Our fab stores wafer lots between process steps, and open shelving no longer meets our cleanliness rules.
We need a free-standing cleanroom storage rack, supplied with a lidded carrier box for each lot.

1. Store at least 28 lots. Each stays covered from rack to bench and can be seen without opening its box.
2. Each box takes our SEMI E1 cassette of 25 wafers, 150 mm: 143 mm long, 178 wide, 114 across the feet, 172 from feet to wafer tops, 1.5 kg loaded. Wafers must not rattle. An operator must be able to grip the cassette from both sides.
3. The rack stands with its back to a wall and is served from the front. Floor space is 1,350 mm wide by 750 deep. Nothing is stored below 400 mm or above 1,750.
4. Each shelf carries 40 kg, evenly spread, and sags no more than 5 mm.
5. The floor is uneven by up to 15 mm and may not be drilled.
6. Filtered air falls through the room at 0.3 to 0.45 m/s. At least a fifth of each bare shelf must be open to it.
7. The rack is wiped with 70% isopropanol or deionised water. Boxes come apart without tools for washing at up to 50 °C. No joint may trap liquid.
8. Charge drains from the cassette's seat to room earth through 10⁶ to 10⁹ Ω. Our earth lead is 2.5 mm² with an M6 ring terminal.
9. Gloved hands open the box on a bench, with no more than 30 N at any fastening. The lid then stays open by itself.
10. Mass with empty boxes is at most 100 kg, for moving in.
11. We expect 200 racks a year. This is a mid-priced product, but cleanliness comes before price.
12. The maker is a stainless fabricator with its own plastics moulding. Welding is by hand, so a torch must reach every seam, and there is no money for dedicated press tools for the rack.

# The design

**Twenty-eight lots in a shallow bay**

The cassette sets the box, and the box sets the rack. With walls, lid and room for gloved fingers beside the cassette, a box comes out about 261 mm wide, 278 deep over its hinge and latches, and 243 high.

Five boxes across need 5 × 261 + 2 × 25 for the posts = 1,355 mm, which breaks the 1,350 limit before there is any finger gap. Three rows deep need 834 mm against 750. So a shelf holds two rows of four. Three shelves give only 24 lots. Five shelves would have to fit between 410 and 1,740 mm, to leave 10 mm for levelling at each end. Their pitch of (1,330 − 243) / 4 = 272 mm leaves under 4 mm between a lid and the 25 mm rail above it, too little to slide a box out freely. Four shelves hold 32 lots.

The shelves stand at 450, 750, 1,050 and 1,350 mm. The 300 mm pitch leaves 32 mm between a lid and the rail above it. Boxes sit at 284 mm pitch, with about 23 mm between them for fingers. The price of two rows is that a rear lot comes out only after the one in front.

**A frame with few places for liquid to sit**

A bolted frame would be easier to ship, but every bolted lap holds liquid. I weld it from 304 stainless square tube, 25 × 25 × 1.5, and electropolish it whole. Diagonals would obstruct the boxes or the wipe, so the welded corners resist sway. The posts and top rails meet in mitres, which close both tube ends with one seam.

Purge gas must reach the inside of every weld. Holes of 5 mm link the rails to the posts, and the gas goes in at a tapped foot hole and out at those across the frame. Ports of their own would need plugs, and a snapped-in plug holds liquid as a bolted lap does. The foot holes are stoppered in the polishing bath.

Using 2 mm material for tube and shelves would add about 16 kg and take the rack past 100 kg.

**Shelves that pass air and still carry 40 kg**

Each shelf is a 1.5 mm sheet with 1,914 holes of 10 mm. That opens 0.150 of 0.651 m², or 23%. A turret punch makes the holes with standard tools, and a press brake folds the edges down 12 mm.

The bare sheet would sag over 10 mm between the front and rear rails, so four upright flats, 3 mm thick, cross beneath it. At 40 kg, with all ends taken as pinned:

- Long rail: 5 × 196 N × 1,150³ / (384 × 193,000 × 12,500) = 1.6 mm.
- Stiffener: 5 × 120 N × 575³ / (384 × 193,000 × 1,228) = 1.25 mm.
- Sheet in the middle bay, held at both stiffeners: under 1 mm.

The sum at mid-shelf is under 4 mm. In the end bays the sheet dips by about 2 mm, but the rails and the end stiffeners sag less there, so the sum comes to about the same. A 20 mm tube would double the rail's share to 3.3 mm and take the sum to the limit.

The stiffeners' narrowest section is the 3 × 10 mm toe at each end. With ends held rigidly it sees at most 120 × 575 / 12 / 50 = 115 MPa, against about 205 MPa at yield. At the 500 N per shelf that the program lists, over a quarter more than 40 kg, it sees 147 MPa.

A sheet lying along its supports would trap liquid. Instead it is welded to small pads set between the holes, and its folds to the stiffeners' toes. That leaves 4 mm open over the rest of each stiffener and 3 mm all round the pan.

**Keeping boxes on the shelf**

Rods of 6 mm run 75 mm above each shelf at both ends and the rear. At the front, friction alone would let a box slide off onto someone, so a 3 mm flat stands 12 mm high along each front rail. Boxes are lifted over it: a lift of 16 mm clears it by 4 mm and leaves 16 of the 32 mm above the lids. It runs unbroken, as short stops could pass between a box's runners. Nine small feet, welded to the rail, leave 4 mm open beneath it for draining. Midway between two feet it yields under 8 × 205 × 12 / 130 = 151 N, against 26 N for the weight of a loaded box. The rods are guards and not handles: a rear rod yields at its ends under 8 × 205 × 21.2 / 1,150 = 30 N at mid-span.

**An uneven floor that can't be drilled**

Four bought stainless feet with M10 × 40 studs screw into tapped plates that close the posts. Each plate has a boss inside the tube, which gives 12 mm of thread. The feet adjust 10 mm either way with all that thread engaged, and a lock nut holds the setting. A rack with full shelves weighs about 215 kg. If it rocks onto two feet, each takes 108 kg and is rated for 300.

**A box that holds the wafers still**

The base is moulded in static-dissipative polycarbonate with 2.5 mm walls. Its seat slopes 8° down to the rear, so every wafer leans the same way in its slot. The lid's roof panel slopes to match and lies 3 mm above the wafers' edges.

A level rim would either hide the cassette's sides or leave a very deep lid. The rim therefore steps down from 195 mm at the hinge to 131 and then 90 at the front. With the lid open, the cassette's sides stand clear above it, with over 30 mm between them and the rim for fingers. The seat is a hollow plinth, so the wall stays even and moulds without sinks.

**A lid for gloved hands**

A loose lid needs a clean place on the bench and can be swapped between lots, so this one is hinged. It is clear polycarbonate and swings over to 239°, where it lies on the bench. Its hinge pins have flats. Past the bench's edge, at about 262°, these line up with slots in the base and the lid lifts out for washing.

Two acetal latches hold the front. Each is one moulding whose stem is the spring, so the box has no metal to corrode or shed. I estimate 16 N to release one, and 10 to 24 N with moulding scatter.

At 6,400 boxes and 12,800 latches a year, moulds pay. Both large mouldings part along the stepped rim line. The base needs four side cores, for its hinge bores and latch holes.

**Earth path**

Charge passes from the base into the bare shelf, through the welded frame, to a bought M6 weld stud on the left rear post. The lead's ring sits there between washers under a locking nut.

**Order of assembly**

1. Weld the two end frames flat, with their side rods and foot plates.
2. Weld each shelf's long rails and stiffeners flat as a ladder and the stop to its front rail, then join the ends with the four ladders.
3. Push the rear rods in through the left rear post and weld them.
4. Lay in the pans and weld them to the stiffeners from below. Add the earth stud, dress the welds and electropolish.
5. Fit the feet, nuts and earth hardware.
6. Hook each lid into its base, close it and snap on the latches. Load from the lowest shelf up, rear row first, lifting each box over the front stop and sliding it back the last 20 mm.

**Check against the brief**

1. Capacity: met, 32 lots, covered and visible through their lids, though a rear lot is largely hidden until the box in front is out.
2. Cassette: length, width and grip met on the stated sizes. The steps beside its feet rise 23 mm, so the cassette's shape there is to be checked before the mould is cut. Freedom from rattle to be tested.
3. Space: met, 1,221 mm wide and about 648 deep over the feet and earth stud. Storage runs from 440 to 1,603 mm at the feet's extremes.
4. Shelf load: met, about 4 mm of sag.
5. Floor: met with the feet as modelled, 20 mm of adjustment and no fixings in the floor. The sealed feet that need 7 calls for are to be checked for load, for at least 15 mm of travel and for height, as the posts end only 35 mm above the floor.
6. Air: met, 23% open on a bare shelf. Loaded boxes cover much of it.
7. Cleaning: boxes come apart without tools, met. The 50 °C wash is met for heat, as polycarbonate softens near 145 °C and acetal melts near 165 °C. Whether washing and isopropanol craze the polycarbonate is to be tested before the moulds are cut. Rinsing to be tested, above all at the feet's exposed threads and the earth stud's washers. These hold liquid as any bolted lap does, so the need is missed until the feet give way to a dearer type with covered, sealed threads, and the stud is sealed without breaking the earth contact.
8. Resistance to earth: to be tested. The M6 terminal fits. The lid and latches are insulators and can hold charge. That stays open: both need static-dissipative grades, clear for the lid, which have still to be chosen and tried.
9. Opening: 16 N is an estimate, to be tested. The lid stays open on the bench, met. It must be led down by hand, because past about 97° it falls and jolts the base. Unless trials with loaded cassettes show that the wafers come to no harm, the hinge must get a brake.
10. Mass: met as modelled, 91.4 kg. The wall brackets and sealed feet must share the 8.6 kg left, to be checked once they are drawn.
11. Volume suits the processes; cost not costed, so the frame, mouldings and bought parts must be priced before release.
12. Maker's limits: no dedicated press tools, met. Torch access to the pads and toes, welded from below between the shelves, to be tested on the first frame.

Stability is the main weak spot. The bare frame tips forward at 54 × 9.81 × 0.3 / 1.49 = 107 N at the top rail, leaving out the front stops, which stand over the front feet. Loaded, with its mass centred about 1 m up, it tips at roughly 0.3 g. A site with earthquakes must restrain it. A hard pull can also tip it elsewhere, so on every site brackets must tie the upper rear of the frame to the wall, with no lap left open to liquid; their strength and the wall's are to be worked out. The brief asks for a free-standing rack and rules out drilling only in the floor, so the buyer must first agree to fixings in the wall.

The model that follows doesn't yet have the seals or the wall brackets. Both hold up its release: the brackets because people could be hurt, the seals because cleanliness comes before price.

design.py (build123d, millimetres) builds the pieces and their assembly, and ends with product, the parts list, where each made piece names the folder of its shop programs. Its other words: bodies: what moves as one, the first standing still; joins: how the copies of a body hold; joints: a tree, each at 0 in the pose drawn; after: joints that move first; stops: copies that meet at the end of a range; order: each copy with the way it comes from, and how far; show: about six seconds of the product at work; along: threaded on before the wire is fixed; limbs: a latch, tab or flap that bends as part of its piece; carries: the load of its use; yearly: how many are made in a year; spec: the ratings, loads, sizes and flows of such a product; harnesses: wires and cables with their ends, holds and runs, cut to length.

FILE: design.py
"""Cleanroom rack: a welded stainless frame with four perforated shelves and 32 wafer cassette boxes."""

from math import radians, tan

from build123d import *


# Frame
LENGTH, DEPTH, HEIGHT = 1200, 625, 1500
TUBE, TUBE_WALL, TUBE_R = 25, 1.5, 2
TIERS, FIRST_SHELF, TIER_PITCH = 4, 450, 300
ROD_D, ROD_RISE, ROD_SEAT, ROD_HOLE = 6, 75, 4, 6.2  # seats in the posts
VENT_D = 5  # lets the welding purge gas into each rail; it enters and leaves by the tapped foot plates
STOP_T, STOP_H, STOP_GAP, STOP_FOOT, STOP_FEET, STOP_PITCH = 3, 12, 4, 10, 9, 140  # front stop, open below to drain
BOX_LIFT, BOX_SLIDE = 16, 20  # over the front stop and under the rail above, then back along the shelf
SPAN_X, SPAN_Y = LENGTH - 2 * TUBE, DEPTH - 2 * TUBE
POST_X, POST_Y = (LENGTH - TUBE) / 2, (DEPTH - TUBE) / 2
LEVELS = [FIRST_SHELF + k * TIER_PITCH for k in range(TIERS)]
LEFT, RIGHT = FRONT, REAR = SIDES = (-1, 1)

# Shelves
SHEET, BEND_R, SHELF_FLANGE, RELIEF = 1.5, 1.5, 12, 1  # gauge and folded edges
SHELF_GAP = 3  # open all round the pan: it rinses through and takes up the tolerances of folds and frame
SHELF_X, SHELF_Y = SPAN_X - 2 * SHELF_GAP, SPAN_Y - 2 * SHELF_GAP
DECK_X, DECK_Y = SHELF_X - 2 * (SHEET + BEND_R), SHELF_Y - 2 * (SHEET + BEND_R)
PERF_D, PERF_PITCH, PERF_COLUMNS, PERF_ROWS = 10, 25, 45, 22  # with a second grid between these holes
RIBS, RIB_PITCH, RIB_T, RIB_H, RIB_TOE, RIB_NOTCH = 4, 350, 3, 21, 10, 10  # shelf stiffeners
PADS, PAD_PITCH, PAD_L, PAD_H = 7, 3 * PERF_PITCH, 8, 4  # they meet the deck only between its holes

# Feet (ISO metric M10 x 1.5) and earth stud (M6, for a ring terminal)
PLATE_Z, PLATE_T = 35, 4  # dressed flush with the post
BOSS_D, BOSS_H = 21.4, 12  # the plate's tapped boss stands in the tube
POST_Z = PLATE_Z + PLATE_T
FOOT_M, FOOT_PITCH, FOOT_STUD, FOOT_TRAVEL = 10, 1.5, 40, 10
FOOT_D, FOOT_RIM, FOOT_CROWN, FOOT_AF, FOOT_H = 46, 9, 12, 13, 20
LOCK_NUT_H = 5
EARTH_M, EARTH_L, EARTH_Z = 6, 12, 360
EARTH_FLANGE, WASHER_T, RING_T = 1, 1.6, 0.8  # the first washer lies round the stud's flange, flat on the post
TIE_Z, LEAD_UPPER, LEAD_LOWER = 260, 90, 320

# Box for one 150 mm cassette (SEMI E1, 143 long). A plan is (z, half width, front y, rear y).
CASSETTE_FEET, CASSETTE_H = 114, 172  # over its feet, and from them to the wafers' top edges
BOX_COLUMNS, BOX_PITCH, BOX_ROWS = 4, 284, (133, -150)
WALL, CORNER_R, PLAY = 2.5, 10, 0.3
TILT = 8  # the cassette leans back so that its wafers don't rattle
SLOPE = tan(radians(TILT))
RIM_LOW, RIM_MID, RIM_HIGH, BOX_H = 90, 131, 195, 243
REACH = 200  # beyond the box on every side
RIM = [(-REACH, RIM_LOW), (-74, RIM_LOW), (-47, RIM_MID), (54, RIM_MID), (81, RIM_HIGH), (REACH, RIM_HIGH)]
GRIP = [(-REACH, 77), (-68, 77), (-42, 116), (71, 116), (90, 57), (REACH, 57)]  # underside of the collar
TUB = (0, 106, -105, 105), (200, 113, -112, 112)
COLLAR = (50, 124, -117, 111), (200, 127, -120, 114)
TUB_BAY = (15, 36, -110, -95), (85, 39, -116, -101)
TUNNEL_HALF, TUNNEL_Y = 69, 40
PLINTH = (-10, 76, -78, REACH), (200, 72, -74, REACH)  # hollow; it holds the cassette up to the roof panel
RAMP_FOOT = (3 * Vector(RIM[3]) - Vector(RIM[4])) / 2  # the rim's upper slope runs on and leads the cassette in
PLINTH_TOP = [(-REACH, RAMP_FOOT.Y), RAMP_FOOT, *RIM[4:]]
SEAT_Y, SEAT_PLAY, HEADROOM = 32, 1, 3  # foot of the support wall, room beside the feet and over the wafers
GUIDE_H, FLARE_W, FLARE_H = 6, 13.5, 17  # steps beside the cassette's feet and their lead-in
BASE_GATE, SPRUE_D, COVER_GATE_Y = Vector(0, -10, 51), 4.4, -82
HOOD = (80, 126, -107, 115), (BOX_H, 120, -88, 111)
HOOD_BAY = (80, 40, -117, -100), (BOX_H, 40, -93, -76)
SKIRT = (80, 128, -121.5, 125), (200, 126.5, -120, 123.5)
BAY_SPLAY, SKIRT_SPLAY, FLOOR_R, ROOF_R, NAPE_R = 28, 4, 4, 7, 18
SKIRT_H, CHANNEL_HALF, CHANNEL_Y = 6, 42, -74
FIN_X, FIN_Y, FIN_TOP = 35, -117, 122
TUB_REAR, HOOD_REAR = TUB[1][3], HOOD[1][3]
LIP_Z, LEDGE_Z = RIM_LOW + WALL, RIM_HIGH + WALL
SEAT = Plane((0, CHANNEL_Y, BOX_H), z_dir=(0, SLOPE, 1)).offset(-WALL - HEADROOM - CASSETTE_H)
SUPPORT = Plane(SEAT.intersect(Axis((0, SEAT_Y, 0), SEAT.z_dir)), x_dir=(1, 0, 0), z_dir=(0, -1, SLOPE))

# Hinges and latches, in line with each other
HINGE_X, HINGE_Y, HINGE_Z = 85, 137, 213
HINGE_PIN, PIN_FLATS, PIN_TAPER, SLOT_ANGLE = 6, 4.5, 0.55, 55  # flatted pin in a slotted knuckle
LUG_W, LUG_KNEE, KNUCKLE_W, KNUCKLE_R = 32, 127, 38, 5.5
PEG_D, PEG_L, PEG_PLAY = 3, 2.3, 0.4
PEG_Y = HINGE_Y + KNUCKLE_R + PEG_PLAY + PEG_D / 2
GUSSET_PITCH, GUSSET_Z = 23, 180  # two under each lug
CHEEK_T, CHEEK_Y = 2.5, 123
CHEEKS_W = KNUCKLE_W + 2 * (PLAY + CHEEK_T)
PIN_END = Plane.YZ.offset(HINGE_X - CHEEKS_W / 2 + 0.5)
STUB = 2  # the latch's stub pins snap this far into the ears of the base
PIVOT_Y, PIVOT_Z, PIVOT_PIN, EAR_T = -113, 45, 4, 2.4
EAR = (PIVOT_Z - 5, EAR_T / 2, -117, -100), (78, EAR_T / 2 + 0.4, -117.4, -100)
LATCH_W, LATCH_T, LATCH_Y, HEAD_W, HEAD_T, HEAD_LIP = 25, 2.5, -130, 46, 2.5, 1
FORK_T, FORK_H = 2.2, 7
CATCH_Y, CATCH_W, CATCH_T, CATCH_Z, BARB, LEAD_IN = -119, 50.5, 2, 95, 1.4, 2
NIP = 0.05  # the hook bears on the catch while the stubs bear on the tops of their holes: no slack
HOOK_ROOT, HOOK_LIFT = 37, 10
COVER_REST, COVER_OFF = 239, 261.7  # the open cover lies on the bench; past the bench's edge it meets the base and lifts out
LATCH_SWING = 115  # the latch's heel meets the base
DRAW = 520

UP = (Align.CENTER, Align.CENTER, Align.MIN)


def tube(length):
    """Square tube along z, from 0."""
    with BuildPart() as part:
        with BuildSketch():
            RectangleRounded(TUBE, TUBE, TUBE_R)
            offset(amount=-TUBE_WALL, mode=Mode.SUBTRACT)
        extrude(amount=length)
    return part.part


def post_holes(end, side):
    """Place, direction and diameter of each hole in a post."""
    across, along = Vector(0, side, 0), Vector(end, 0, 0)
    holes = [(z - TUBE / 2, way, VENT_D) for z in LEVELS for way in (across, along)]
    holes += [(z + ROD_RISE, across, ROD_HOLE) for z in LEVELS]
    if side == REAR:
        holes += [(z + ROD_RISE, along, ROD_HOLE) for z in LEVELS]
    if (end, side) == (LEFT, REAR):  # the rear rods are fed in through this post
        holes += [(z + ROD_RISE, -along, ROD_HOLE) for z in LEVELS]
    return [(Vector(0, 0, z - POST_Z) - way * TUBE / 2, way, d) for z, way, d in holes]


def make_post(end, side):
    with BuildPart() as post:
        add(tube(HEIGHT - POST_Z))
        split(bisect_by=Plane((0, 0, HEIGHT - POST_Z - TUBE / 2), z_dir=(0, side, -1)))  # mitre
        for at, way, d in post_holes(end, side):
            with Locations(Plane(at, z_dir=-way)):
                Hole(d / 2, TUBE / 4)
    return post.part


def make_top_rail():
    with BuildPart() as rail:
        add(tube(DEPTH))
        split(bisect_by=Plane((0, 0, TUBE / 2), z_dir=(0, 1, 1)))
        split(bisect_by=Plane((0, 0, DEPTH - TUBE / 2), z_dir=(0, 1, -1)))
    return rail.part


def make_long_rail():
    return tube(SPAN_X)


def make_short_rail():
    return tube(SPAN_Y)


def guard_rod(length):
    """Guard rod along z; its ends enter the posts."""
    with BuildPart() as rod:
        Cylinder(ROD_D / 2, length)
    return rod.part


def make_side_rod():
    return guard_rod(SPAN_Y + 2 * ROD_SEAT)


def make_rear_rod():
    return guard_rod(TUBE + SPAN_X + ROD_SEAT)


def make_front_stop():
    """Flat bar on edge that stands on the front rail by short feet. Boxes are lifted over it."""
    with BuildPart() as bar:
        with BuildSketch(Plane.XZ) as blank:
            with Locations((0, STOP_GAP)):
                Rectangle((STOP_FEET - 1) * STOP_PITCH + STOP_FOOT, STOP_H - STOP_GAP, align=(Align.CENTER, Align.MIN))
            with GridLocations(STOP_PITCH, 0, STOP_FEET, 1):
                Rectangle(STOP_FOOT, 2 * STOP_GAP, align=(Align.CENTER, Align.MIN))
            fillet(blank.vertices().group_by(Axis.Y)[-1], 3)
        extrude(amount=STOP_T / 2, both=True)
    return bar.part


def make_shelf():
    """Perforated pan, top at z = 0. Its edges are folded down and stand clear of the rails."""
    holes = [*GridLocations(PERF_PITCH, PERF_PITCH, PERF_COLUMNS, PERF_ROWS),
             *GridLocations(PERF_PITCH, PERF_PITCH, PERF_COLUMNS - 1, PERF_ROWS - 1)]
    with BuildSketch() as outline:
        Rectangle(DECK_X, DECK_Y - 2 * RELIEF)
        Rectangle(DECK_X - 2 * RELIEF, DECK_Y)
    deck = Face(outline.wire(), [Wire.make_circle(PERF_D / 2, Plane(at)) for at in holes])
    with BuildPart() as shelf:
        for turn, reach, width in zip((0, 90, 180, 270), (DECK_X, DECK_Y) * 2, (DECK_Y, DECK_X) * 2):
            with BuildSketch(Plane.XZ.rotated((0, 0, turn))):
                with Locations((reach / 2, -SHEET - BEND_R)):
                    Circle(BEND_R + SHEET)
                    Circle(BEND_R, mode=Mode.SUBTRACT)
                    Rectangle(SHELF_FLANGE, SHELF_FLANGE, align=Align.MIN, mode=Mode.INTERSECT)
                    with Locations((BEND_R, 0)):
                        Rectangle(SHEET, SHELF_FLANGE - SHEET - BEND_R, align=(Align.MIN, Align.MAX))
            extrude(amount=width / 2 - RELIEF, both=True)
        extrude(deck, SHEET, dir=(0, 0, -1), clean=False)
    return shelf.part


def make_stiffener():
    """Flat bar on edge between the long rails. The pan lies on its pads, and its toes pass under the folds"""
    with BuildPart() as rib:
        with BuildSketch() as blank:
            Rectangle(SPAN_Y, RIB_TOE, align=(Align.CENTER, Align.MIN))
            Rectangle(SPAN_Y - 2 * RIB_NOTCH, RIB_H - PAD_H, align=(Align.CENTER, Align.MIN))
            with GridLocations(PAD_PITCH, 0, PADS, 1):
                Rectangle(PAD_L, RIB_H, align=(Align.CENTER, Align.MIN))
            fillet([v for row in blank.vertices().group_by(Axis.Y)[1:3] for v in row.sort_by(Axis.X)[1:-1]], RIB_T / 2)
        extrude(amount=RIB_T)
    return rib.part


def make_foot_plate():
    with BuildPart() as plate:
        with BuildSketch():
            RectangleRounded(TUBE, TUBE, TUBE_R)
        extrude(amount=PLATE_T)
        Cylinder(BOSS_D / 2, BOSS_H, align=UP)
        Hole(FOOT_M / 2)
    return plate.part


def make_foot():
    with BuildPart() as foot:
        with BuildSketch(Plane.XZ) as disc:
            Polygon((0, 0), (FOOT_D / 2, 0), (FOOT_D / 2, FOOT_RIM), (FOOT_M, FOOT_CROWN), (0, FOOT_CROWN), align=None)
            fillet(disc.vertices().group_by(Axis.Y)[1], 5)
        revolve(axis=Axis.Z)
        with BuildSketch():
            RegularPolygon(FOOT_AF / 2, 6, major_radius=False)
        extrude(amount=FOOT_H)
        Cylinder(FOOT_M / 2, FOOT_H + FOOT_STUD, align=UP)
        ends = foot.edges().filter_by(GeomType.CIRCLE).sort_by(Axis.Z)
        chamfer([ends[0], ends[-1]], 1)
    return foot.part


def make_nut(thread, flats, height):
    with BuildPart() as nut:
        with BuildSketch():
            RegularPolygon(flats / 2, 6, major_radius=False)
        extrude(amount=height)
        Hole(thread / 2)
    return nut.part


def make_earth_nut():
    with BuildPart() as nut:
        add(make_nut(EARTH_M, 10, 5.2))
        Cylinder(4.5, 7, align=UP)
        Hole(EARTH_M / 2)
    return nut.part


def make_earth_stud():
    with BuildPart() as stud:
        Cylinder(3.75, EARTH_FLANGE, align=UP)
        Cylinder(EARTH_M / 2, EARTH_L, align=UP)
    return stud.part


def make_washer(bore, outside):
    with BuildPart() as washer:
        Cylinder(outside / 2, WASHER_T, align=UP)
        Hole(bore / 2)
    return washer.part


def block(low, high, inset=0, corner=CORNER_R, splay=0):
    """Drafted block between two plans, with its sides moved in by inset."""
    with BuildPart() as part:
        for z, half, front, rear in (low, high):
            with BuildSketch(Plane.XY.offset(z)):
                Polygon((-half, front), (half, front), (half + splay, rear), (-half - splay, rear), align=None)
                if inset:
                    offset(amount=-inset, kind=Kind.INTERSECTION)
        loft(ruled=True)
        if corner:
            fillet(part.edges().group_by(Axis.Z)[1], corner - inset)
    return part.part


def under(line, lift=0, bend=8):
    """All that lies under a line of (y, z) points, moved outward by lift."""
    with BuildPart() as part:
        with BuildSketch(Plane.YZ) as side:
            Polygon((-REACH, -REACH), (REACH, -REACH), *line[::-1], align=None)
            if bend:
                fillet(side.vertices().filter_by(lambda v: abs(v.X) < REACH), bend)
            if lift:
                offset(amount=lift, kind=Kind.INTERSECTION)
        extrude(amount=REACH, both=True)
    return part.part


def trough(y, z, half, way, inset):
    """Channel that slopes by TILT. Its floor passes through (y, z); it opens upward (way = 1) or downward (-1)."""
    with BuildPart() as part:
        with BuildSketch(Plane((0, y, z), x_dir=(way, 0, 0), z_dir=(0, -1, SLOPE))) as section:
            Polygon((-half, 0), (half, 0), (half + 3, 40), (-half - 3, 40), align=None)
            fillet(section.vertices(), WALL / 2)
            if inset:
                offset(amount=inset)
        extrude(amount=REACH, both=True)
    return part.part


def cradle(inset):
    """The seat in the plinth: a sloping floor between two flared steps, and a support wall square to it"""
    floor = CASSETTE_FEET / 2 + SEAT_PLAY
    step, lip = floor + PLAY, GUIDE_H + FLARE_H
    side = [(floor, 0), (step, GUIDE_H), (step + FLARE_W, lip), (REACH, lip), (REACH, REACH)]
    with BuildPart() as part:
        with BuildSketch(SUPPORT.offset(inset - WALL)) as section:
            Polygon(*side, *[(-x, z) for x, z in side[::-1]], align=None)
            if not inset:
                offset(amount=WALL, kind=Kind.INTERSECTION)
            fillet(section.vertices().group_by(Axis.Y)[0], SEAT_PLAY + WALL - inset)
        extrude(amount=REACH)
    return part.part


def base_form(inset=0):
    """The outside of the base, or with inset = WALL the room for the cassette"""
    plinth = (block(*PLINTH, -inset) - cradle(inset)) & under(PLINTH_TOP, inset - WALL)
    with BuildPart() as form:
        add(block(*TUB, inset))
        split(bisect_by=Plane.XY.offset(inset))
        add(block(*TUB_BAY, inset, corner=0, splay=BAY_SPLAY))
        add(block(*COLLAR, inset) - under(GRIP, inset, bend=4))
        add(plinth, mode=Mode.SUBTRACT)  # an open gutter runs round it
        fillet(form.edges().group_by(Axis.Z)[0], FLOOR_R - inset)
        add(trough(TUNNEL_Y, 0, TUNNEL_HALF, -1, inset), mode=Mode.SUBTRACT)  # between the two runners
    return form.part


def stub(d):
    """Stub pin along x, rooted in a cheek whose face is at x = 0; its -z half is bevelled as a lead-in."""
    with BuildPart() as pin:
        with BuildSketch(Plane.YZ.offset(PLAY + STUB)):
            Circle(d / 2)
        extrude(amount=-PLAY - STUB - FORK_T / 2)
        split(bisect_by=Plane((PLAY + STUB, 0, -0.2), z_dir=(-d / 2, 0, STUB + PLAY)))
    return pin.part


def hinge_core():
    """The side core that forms the bore and the entry slot of the right knuckle."""
    with BuildPart() as core:
        with BuildSketch(PIN_END), Locations((HINGE_Y, HINGE_Z)):
            Circle((HINGE_PIN + PLAY) / 2)
        extrude(amount=REACH, taper=-PIN_TAPER)
        with BuildSketch(PIN_END), Locations((HINGE_Y, HINGE_Z)):
            Rectangle(2 * KNUCKLE_R, PIN_FLATS + PLAY, SLOT_ANGLE, align=(Align.MIN, Align.CENTER))
        extrude(amount=REACH, taper=-PIN_TAPER)
    return core.part


def hinge_pin():
    """The right pin, tapered like its bore. Its flats line up with the slot at COVER_OFF."""
    with BuildPart() as pin:
        with BuildSketch(PIN_END), Locations((HINGE_Y, HINGE_Z)):
            Circle(HINGE_PIN / 2)
        extrude(amount=CHEEKS_W - 1, taper=-PIN_TAPER)
        with BuildSketch(PIN_END), Locations((HINGE_Y, HINGE_Z)):
            Rectangle(2 * HINGE_PIN, PIN_FLATS, SLOT_ANGLE + COVER_OFF)
        extrude(amount=CHEEKS_W, taper=-PIN_TAPER, mode=Mode.INTERSECT)
    return pin.part


def pivot_core():
    """The side core that forms the holes in the ears of the right latch."""
    with BuildPart() as core:
        with BuildSketch(Plane.YZ.offset(HINGE_X - LATCH_W / 2 - EAR_T - 1)), Locations((PIVOT_Y, PIVOT_Z - PLAY / 2)):
            Circle((PIVOT_PIN + PLAY) / 2)
        extrude(amount=REACH)
    return core.part


def fork_core():
    """The side core that forms the gap between the cheeks of a latch."""
    with BuildPart() as core:
        with BuildSketch(Plane.ZX.offset(LATCH_Y - PIVOT_Y + LATCH_T + 0.5)):
            Rectangle(3 * FORK_H, LATCH_W - 2 * FORK_T)
        extrude(amount=REACH, taper=-1)
    return core.part


def make_box_base():
    """Stepped tub with two hinge lugs at the rear and two pairs of latch ears at the front."""
    gusset = block((GUSSET_Z, 0.8, TUB_REAR, TUB_REAR + 1), (RIM_HIGH - WALL, 1, TUB_REAR, LUG_KNEE + 2), corner=0)
    with BuildPart() as lug:
        with BuildSketch(Plane.YZ.offset(HINGE_X)):
            Polygon((TUB_REAR, RIM_HIGH), (TUB_REAR, RIM_HIGH - WALL), (LUG_KNEE + 3, RIM_HIGH - WALL),
                    (HINGE_Y - 2, HINGE_Z), (HINGE_Y - KNUCKLE_R, HINGE_Z), (LUG_KNEE, RIM_HIGH), align=None)
        extrude(amount=LUG_W, both=True)
        with BuildSketch(Plane.XY.offset(HINGE_Z)), Locations((HINGE_X, HINGE_Y)):
            Rectangle(LUG_W, 60)
        extrude(amount=-25, taper=1, mode=Mode.INTERSECT)
        with Locations((HINGE_X, HINGE_Y, HINGE_Z)):
            Cylinder(KNUCKLE_R, CHEEKS_W, rotation=(0, 90, 90))
        with BuildSketch(Plane.XY.offset(HINGE_Z)), Locations((HINGE_X, HINGE_Y)):
            Rectangle(KNUCKLE_W, 60)
        extrude(amount=25, both=True, taper=1, mode=Mode.INTERSECT)
        with Locations((HINGE_X, 0)), GridLocations(GUSSET_PITCH, 0, 2, 1):
            add(gusset)
        add(hinge_core(), mode=Mode.SUBTRACT)
    ear = block(*EAR, corner=0)
    with BuildPart() as ears:
        with Locations((HINGE_X, 0)), GridLocations(LATCH_W + 2 * PLAY + EAR_T, 0, 2, 1):
            add(ear)
        add(block(*TUB, WALL / 2), mode=Mode.SUBTRACT)
        add(pivot_core(), mode=Mode.SUBTRACT)
    with BuildPart() as base:
        add(base_form() & under(RIM))
        add(base_form(WALL), mode=Mode.SUBTRACT)
        for fitting in (lug.part, ears.part):
            add(fitting)
            mirror(fitting, Plane.YZ)
        with Locations(BASE_GATE):  # the sprue's root, drilled back, lies high up under the seat
            Cylinder(SPRUE_D / 2, WALL, align=UP)
            Cone(SPRUE_D / 2, 0, 0.3 * SPRUE_D, align=UP, mode=Mode.SUBTRACT)
    return base.part


def cover_form(inset=0):
    """The outside of the cover, or with inset = WALL the room under it."""
    with BuildPart() as form:
        add(block(*HOOD, inset, corner=0))
        split(bisect_by=Plane.XY.offset(BOX_H - inset), keep=Keep.BOTTOM)
        fillet(form.edges().group_by(Axis.Z)[1].group_by(Axis.Y)[0], CORNER_R - inset)
        fillet(form.edges().group_by(Axis.Z)[-1].sort_by(Axis.Y)[-1], NAPE_R - inset)
        fillet(form.edges().group_by(Axis.Z)[-1].sort_by(Axis.Y)[0], ROOF_R - inset)  # runs on down the rear corners
        add(block(*HOOD_BAY, inset, corner=0, splay=BAY_SPLAY))
        split(bisect_by=Plane.XY.offset(BOX_H - inset), keep=Keep.BOTTOM)
        add(trough(CHANNEL_Y, BOX_H, CHANNEL_HALF, 1, inset), mode=Mode.SUBTRACT)  # sloping panel between two shoulders
        add(block(*SKIRT, inset, CORNER_R + WALL, SKIRT_SPLAY) & under(RIM, WALL - inset))
    return form.part


def make_box_cover():
    """Clear hood whose ledge lies on the base's rim, located by a skirt outside it. Its sloping panel keeps the wafers in."""
    stop = block((LIP_Z, 0.9, CATCH_Y - 1.5, CATCH_Y + 6), (CATCH_Z + HEAD_T, 0.8, CATCH_Y - 1, CATCH_Y + 5), corner=0, splay=0.5)
    with BuildPart() as fittings:
        # two cheeks carry the hinge pin
        with BuildSketch(Plane.YZ.offset(HINGE_X)):
            Polygon((HOOD_REAR, LEDGE_Z), (CHEEK_Y, LEDGE_Z), (HINGE_Y - KNUCKLE_R, HINGE_Z), (PEG_Y + PEG_D, HINGE_Z),
                    (PEG_Y + 1, HINGE_Z + 5), (HOOD_REAR, HINGE_Z + 10), align=None)
        extrude(amount=LUG_W, both=True)
        with BuildSketch(Plane.XY.offset(LEDGE_Z)), Locations((HINGE_X, HINGE_Y)):
            with GridLocations(CHEEKS_W - CHEEK_T, 0, 2, 1):
                Rectangle(CHEEK_T, 60)
        extrude(amount=30, taper=0.6, mode=Mode.INTERSECT)
        add(hinge_pin())
        # pegs ride round the knuckle and keep the pin in when its flats pass the slot half a turn before COVER_OFF
        for e in SIDES:
            with BuildSketch(Plane.YZ.offset(HINGE_X + e * (KNUCKLE_W / 2 + PLAY - PEG_L))), Locations((PEG_Y, HINGE_Z)):
                Circle(PEG_D / 2)
            extrude(amount=e * (PEG_L + CHEEK_T / 2))
        # catch for the latch, between two stops that hold its head sideways
        with BuildSketch(Plane.XY.offset(CATCH_Z)), Locations((HINGE_X, CATCH_Y)):
            Rectangle(CATCH_W, CATCH_T)
        extrude(amount=LIP_Z - CATCH_Z, taper=-2)
        with Locations((HINGE_X, 0)), GridLocations(CATCH_W, 0, 2, 1):
            add(stop)
        # fin that braces the front lip
        with BuildSketch(Plane.XY.offset(LIP_Z)), Locations((FIN_X, FIN_Y)):
            Rectangle(4, 6)
        with BuildSketch(Plane.XY.offset(FIN_TOP)), Locations((FIN_X, FIN_Y + 5)):
            Rectangle(3, 5)
        loft(ruled=True)
    with BuildPart() as cover:
        add(cover_form() - under(RIM, -SKIRT_H))
        add(cover_form(WALL), mode=Mode.SUBTRACT)
        with BuildSketch(Plane.XY.offset(RIM_HIGH)), Locations((0, HINGE_Y)):  # the lugs pass through the skirt
            with GridLocations(2 * HINGE_X, 0, 2, 1):
                Rectangle(CHEEKS_W + 2, 40)
        extrude(amount=-SKIRT_H, taper=-3, mode=Mode.SUBTRACT)
        add(fittings.part)
        mirror(fittings.part, Plane.YZ)
    return cover.part


def make_latch():
    """T-headed latch about its pivot. Its stem is the spring that lets the barb ride over the catch.
    The hook's flat bears in front of the pivot and carries a pull on the cover; the ramped barb is only a detent."""
    front, hook, barb = LATCH_Y - PIVOT_Y, CATCH_Z - NIP - PIVOT_Z, CATCH_Y + CATCH_T / 2 + 0.1 - PIVOT_Y
    with BuildPart() as latch:
        with BuildSketch(Plane.YZ) as stem:
            Polygon((front, 0), (0, -3), (0, 3), (front + LATCH_T, FORK_H + 1), (front + LATCH_T, hook + 1),
                    (front, hook + 1), align=None)
            fillet(stem.vertices().sort_by_distance((front, 0))[0], 1.5)
            Circle(FORK_H / 2)
        extrude(amount=LATCH_W / 2, both=True, taper=0.5)
        add(fork_core(), mode=Mode.SUBTRACT)
        with BuildSketch(Plane.YZ), Locations((0, hook)):
            Polygon((front - HEAD_LIP, 0), (barb, 0), (barb + BARB, -BARB), (barb + 2, -BARB), (barb + 7, LEAD_IN),
                    (barb + 7, LEAD_IN + 1.5), (barb + 3, HEAD_T), (front - HEAD_LIP, HEAD_T), align=None)
        extrude(amount=HEAD_W / 2, both=True, taper=0.5)
        for e in SIDES:
            add(Plane((e * LATCH_W / 2, 0, 0), (e, 0, 0), (0, -1, 0)) * stub(PIVOT_PIN))
    return latch.part


# Places
CORNERS = [(end * POST_X, side * POST_Y) for end in SIDES for side in SIDES]
BOXES = [((k - (BOX_COLUMNS - 1) / 2) * BOX_PITCH, y, z) for z in LEVELS for y in BOX_ROWS for k in range(BOX_COLUMNS)]
EARTH = Pos(-POST_X, DEPTH / 2, EARTH_Z) * Rot(X=-90)

if __name__ == "__main__":
    top_rail, long_rail, short_rail = make_top_rail(), make_long_rail(), make_short_rail()
    side_rod, rear_rod, shelf, stiffener = make_side_rod(), make_rear_rod(), make_shelf(), make_stiffener()
    plate, foot, lock_nut = make_foot_plate(), make_foot(), make_nut(FOOT_M, 16, LOCK_NUT_H)
    front_stop = make_front_stop()
    base, cover, latch = make_box_base(), make_box_cover(), make_latch()
    assembly = Compound(children=[
        Pos(-POST_X, -POST_Y, POST_Z) * make_post(LEFT, FRONT),  # Left front post-1
        Pos(-POST_X, POST_Y, POST_Z) * make_post(LEFT, REAR),  # Left rear post-1
        Pos(POST_X, -POST_Y, POST_Z) * make_post(RIGHT, FRONT),  # Right front post-1
        Pos(POST_X, POST_Y, POST_Z) * make_post(RIGHT, REAR),  # Right rear post-1
        *[Pos(e * POST_X, DEPTH / 2, HEIGHT - TUBE / 2) * Rot(X=90) * top_rail for e in SIDES],  # Top rail
        *[Pos(e * POST_X, SPAN_Y / 2, z - TUBE / 2) * Rot(X=90) * short_rail for e in SIDES for z in LEVELS],  # Short rail
        *[Pos(-SPAN_X / 2, s * POST_Y, z - TUBE / 2) * Rot(Y=90) * long_rail for s in SIDES for z in LEVELS],  # Long rail
        *[Pos(e * POST_X, 0, z + ROD_RISE) * Rot(X=90) * side_rod for e in SIDES for z in LEVELS],  # Side rod
        *[Pos((ROD_SEAT - TUBE) / 2, POST_Y, z + ROD_RISE) * Rot(Y=90) * rear_rod for z in LEVELS],  # Rear rod
        *[Pos(0, -POST_Y, z) * front_stop for z in LEVELS],  # Front stop
        *[Pos(0, 0, z) * shelf for z in LEVELS],  # Shelf
        *[at * Pos(-RIB_T / 2, 0, z - SHEET - RIB_H) * Plane.YZ.location * stiffener
          for z in LEVELS for at in GridLocations(RIB_PITCH, 0, RIBS, 1)],  # Stiffener
        *[Pos(x, y, PLATE_Z) * plate for x, y in CORNERS],  # Foot plate
        *[Pos(x, y, 0) * foot for x, y in CORNERS],  # Levelling foot
        *[Pos(x, y, PLATE_Z - LOCK_NUT_H) * lock_nut for x, y in CORNERS],  # Lock nut
        EARTH * make_earth_stud(),  # Earth stud-1
        EARTH * make_washer(8.4, 16),  # Seat washer-1
        EARTH * Pos(Z=WASHER_T + RING_T) * make_washer(6.4, 12),  # Earth washer-1
        EARTH * Pos(Z=2 * WASHER_T + RING_T) * make_earth_nut(),  # Earth nut-1
        *[Pos(at) * base for at in BOXES],  # Box base
        *[Pos(at) * cover for at in BOXES],  # Box cover
        *[Pos(at) * Pos(e * HINGE_X, PIVOT_Y, PIVOT_Z) * latch for at in BOXES for e in SIDES],  # Latch
    ])


def copies(piece, index, each):
    """The names of the index-th set of so many copies of a piece."""
    return [f"{piece}-{index * each + k + 1}" for k in range(each)]


def put(names, way=None, travel=None):
    return {"put": names, "from": way, "travel": travel} if way else {"put": names}


POSTS = ["Left front post-1", "Left rear post-1", "Right front post-1", "Right rear post-1"]
joins, order, joints, stops, limbs, bodies = [], [], [], [], [], {"frame": POSTS}

# Two end frames; every seam of the rack is TIG welded all round and dressed.
for e in range(2):
    front_post, rear_post = posts = POSTS[2 * e:2 * e + 2]
    rungs = copies("Short rail", e, TIERS) + copies("Side rod", e, TIERS) + copies("Top rail", e, 1)
    plates = copies("Foot plate", e, 2)
    joins += [[rung, post, "weld"] for rung in rungs for post in posts] + [[*pair, "weld"] for pair in zip(plates, posts)]
    order.append({"group": f"end {e + 1}", "steps": [
        put([rear_post]), put(rungs, [0, -1, 0], 40), put([front_post], [0, -1, 0], 40), put(plates, [0, 0, -1], 20)]})

# Each tier's long rails and stiffeners are welded flat as a ladder, with the front stop on its front rail.
# The ladders join the end frames.
for t in range(TIERS):
    rails, ribs = [f"Long rail-{t + 1 + k * TIERS}" for k in range(2)], copies("Stiffener", t, RIBS)
    joins += [[rail, other, "weld"] for k, rail in enumerate(rails) for other in ribs + POSTS[k::2]]
    joins.append([f"Front stop-{t + 1}", rails[0], "weld"])
    order.append({"group": f"ladder {t + 1}", "steps": [
        put(rails[1:]), put(ribs, [0, -1, 0], 40), put(rails[:1], [0, -1, 0], 40),
        put([f"Front stop-{t + 1}"], [0, 0, 1], 40)]})
order += [put(["@end 1"]), *[put([f"@ladder {t + 1}"], [1, 0, 0], 40) for t in range(TIERS)], put(["@end 2"], [1, 0, 0], 40)]

# The rear rods are pushed into the closed frame until flush with the left post.
rods = copies("Rear rod", 0, TIERS)
joins += [[rod, post, "weld"] for rod in rods for post in POSTS[1::2]]
order.append(put(rods, [-1, 0, 0], LENGTH))

# The pans are laid into the finished frame. Pads and toes are fused to them all round from below, so no lap stays open.
for t, pan in enumerate(copies("Shelf", 0, TIERS)):
    joins += [[pan, rib, "weld"] for rib in copies("Stiffener", t, RIBS)]
    order.append({"put": [pan], "path": [[0, 0, 40], [0, -DEPTH, 0]]})

# The stud is shot on with a stud gun; the frame is electropolished before washers, lead and nut go on.
joins += [["Earth stud-1", "Left rear post-1", "weld"]]
order += [put([name], [0, 1, 0], 25) for name in ("Earth stud-1", "Seat washer-1", "Earth washer-1", "Earth nut-1")]

# The studs go in with a film of cleanroom PFPE paste against galling.
# A foot is set with its lock nut run down; the nut is then jammed against the foot plate.
# It levels over +-FOOT_TRAVEL with the whole thread engaged, and screws right out beyond that.
TURNS, TURNS_OUT = (360 * travel / FOOT_PITCH for travel in (FOOT_TRAVEL, FOOT_STUD))
for n, (x, y) in enumerate(CORNERS, 1):
    leg, nut, seat = f"Levelling foot-{n}", f"Lock nut-{n}", f"Foot plate-{n}"
    bodies |= {f"foot {n}": [leg], f"nut {n}": [nut]}
    thread = {"type": "screw", "at": [x, y, PLATE_Z], "axis": [0, 0, 1], "pitch": FOOT_PITCH}
    joints += [{"name": f"level {n}", "on": "frame", "moves": f"foot {n}", **thread, "range": [-TURNS_OUT, TURNS],
                "comes_out": True, "after": {f"lock {n}": -TURNS}, "holds_by": [nut, seat]},
               {"name": f"lock {n}", "on": f"foot {n}", "moves": f"nut {n}", **thread, "range": [-TURNS, 0]}]
    stops.append({"joint": f"lock {n}", "at": 0, "between": [nut, seat]})
    order += [{"group": f"foot {n}", "steps": [put([leg]), put([nut], [0, 0, 1], FOOT_STUD)]},
              put([f"@foot {n}"], [0, 0, -1], FOOT_STUD)]

# Each cover is hooked in at COVER_OFF and swung shut, and the latches are snapped on.
# The boxes are loaded over the front stops, from the lowest tier up, rear row first.
WORKED = 31
UNHOOK = [Vector(0, KNUCKLE_R + 2, 0).rotate(Axis.X, SLOT_ANGLE), [0, 60, 0]]
for n, at in enumerate(BOXES, 1):
    tub, lid, latches = f"Box base-{n}", f"Box cover-{n}", copies("Latch", n - 1, 2)
    hinge = {"at": Vector(at) + (0, HINGE_Y, HINGE_Z), "axis": [-1, 0, 0]}
    hook_in = {"put": [lid], "turn": hinge | {"angle": COVER_OFF}, "path": UNHOOK}
    order += [{"group": f"box {n}", "steps": [put([tub]), hook_in, put(latches, [0, -1, 0], 25)]},
              {"put": [f"@box {n}"], "path": [[0, -BOX_SLIDE, 0], [0, 0, BOX_LIFT], [0, -DEPTH, 0]]}]
    joins += [[piece, tub, "snap"] for piece in latches]
    if n != WORKED:
        joins += [[tub, f"Shelf-{LEVELS.index(at[2]) + 1}", "rests"]] + [[piece, lid, "snap"] for piece in latches]
        continue
    # The box is taken off the rack and opened on a bench, which is no part of the product.
    # It rises as it is drawn, and so clears the front stop.
    bodies |= {"box": [tub], "cover": [lid]}
    joints.append({"name": "draw", "type": "slide", "on": "frame", "moves": "box", "at": at, "axis": [0, -0.96, 0.28],
                   "range": [0, DRAW], "loose": True})
    for name, piece, e in zip(("left latch", "right latch"), latches, SIDES):
        bodies[name] = [piece]
        joints.append({"name": name, "type": "hinge", "on": "box", "moves": name, "axis": [1, 0, 0],
                       "at": Vector(at) + (e * HINGE_X, PIVOT_Y, PIVOT_Z), "range": [0, LATCH_SWING],
                       "after": {f"{name} hook": HOOK_LIFT}, "holds_by": [piece, lid]})
        limbs.append({"name": f"{name} hook", "of": piece, "axis": [1, 0, 0], "range": [0, HOOK_LIFT],
                      "box": [[-HEAD_W, -HEAD_W, HOOK_ROOT], [HEAD_W, HEAD_W, 2 * HOOK_ROOT]],
                      "at": Vector(at) + (e * HINGE_X, LATCH_Y, PIVOT_Z + HOOK_ROOT)})
        stops.append({"joint": name, "at": LATCH_SWING, "between": [piece, tub]})
    joints.append({"name": "cover", "type": "hinge", "on": "box", "moves": "cover", **hinge, "range": [0, COVER_OFF],
                   "after": {"draw": DRAW, "left latch": LATCH_SWING, "right latch": LATCH_SWING}, "holds_by": "hand"})
    stops += [{"joint": "cover", "at": angle, "between": [lid, tub]} for angle in (0, COVER_OFF)]

STEEL = ("Left front post", "Left rear post", "Right front post", "Right rear post", "Top rail", "Short rail", "Long rail",
         "Side rod", "Rear rod", "Front stop", "Shelf", "Stiffener")

product = {
    "name": "Cleanroom wafer carrier storage rack",
    "yearly": 200,
    "pieces": {
        **{name: {"folder": name.lower().replace(" ", "_"), "material": "stainless steel 304", "finish": "stainless steel"}
           for name in STEEL},
        "Foot plate": {"folder": "foot_plate", "material": "stainless steel 304", "finish": "stainless steel",
                       "threads": [{"male": False, "d": FOOT_M, "pitch": FOOT_PITCH, "from": [0, 0, 0], "to": [0, 0, BOSS_H]}]},
        "Box base": {"folder": "box_base", "material": "PC ESD", "finish": "black plastic"},
        "Box cover": {"folder": "box_cover", "material": "PC", "finish": "clear"},
        "Latch": {"folder": "latch", "material": "acetal (POM)", "finish": "black plastic"},
        "Levelling foot": {"bought": "levelling foot, all stainless, fixed base, M10 x 40, base 46, 300 kg",
                           "material": "stainless steel 304", "finish": "polished stainless steel", "grams": 165,
                           "threads": [{"male": True, "d": FOOT_M, "pitch": FOOT_PITCH,
                                        "from": [0, 0, FOOT_H], "to": [0, 0, FOOT_H + FOOT_STUD]}]},
        "Lock nut": {"bought": "ISO4035 M10", "material": "stainless steel 316", "finish": "stainless steel"},
        "Earth stud": {"bought": "weld stud M6 x 12, ISO 13918 PT, stainless A2", "material": "stainless steel 304",
                       "finish": "stainless steel", "grams": 2.5,
                       "threads": [{"male": True, "d": EARTH_M, "pitch": 1, "from": [0, 0, 2], "to": [0, 0, EARTH_L]}]},
        "Seat washer": {"bought": "ISO7089 M8", "material": "stainless steel 304", "finish": "stainless steel"},
        "Earth washer": {"bought": "ISO7089 M6", "material": "stainless steel 304", "finish": "stainless steel"},
        "Earth nut": {"bought": "ISO7040 M6", "material": "stainless steel 316", "finish": "stainless steel"},
    },
    "bodies": bodies,
    "joins": joins,
    "joints": joints,
    "stops": stops,
    "limbs": limbs,
    "order": order,
    "harnesses": [{  # the earth lead runs down behind the left rear leg to the room's earth point
        "name": "Earth lead", "after": "Seat washer-1",
        "ends": {"stud": {"on": "Earth stud-1", "by": "ring M6", "at": [-POST_X, DEPTH / 2 + WASHER_T, EARTH_Z],
                          "out": [0, 0, -1], "row": [0, 1, 0]},
                 "room": {"by": "open", "at": [-POST_X, DEPTH / 2 + 130, 2], "out": [0, -1, 0]}},
        "holds": {"tie": {"tie": "Left rear post-1", "at": [-POST_X, DEPTH / 2 + 2, TIE_Z], "along": [0, 0, -1]}},
        "runs": [["stud", LEAD_UPPER, "tie", LEAD_LOWER, "room"]],
        "wires": [["PE", "stud.1", "room.1", "2.5 mm2 green-yellow"]]}],
    "carries": [{"on": [pan], "newtons": 500} for pan in copies("Shelf", 0, TIERS)],
    "show": [
        {"move": {"draw": DRAW}, "seconds": 1.1},
        {"move": {"left latch hook": HOOK_LIFT, "right latch hook": HOOK_LIFT}, "seconds": 0.2},
        {"move": {"left latch": LATCH_SWING, "right latch": LATCH_SWING}, "seconds": 0.6},
        {"move": {"cover": COVER_REST}, "seconds": 1.6},
        {"move": {"cover": 0}, "seconds": 1.4},
        {"move": {"left latch": 0, "right latch": 0}, "seconds": 0.5},
        {"move": {"left latch hook": 0, "right latch hook": 0}, "seconds": 0.2},
        {"move": {"draw": 0}, "seconds": 1},
    ],
    "spec": {"wafer": 150, "range_c": [18, 25], "grams": 91400,
             "size": [2 * POST_X + FOOT_D, None, LEVELS[-1] + BOX_H],
             "mates": [["Foot plate-1", "M10"], ["Earth stud-1", "M6"]]},
}
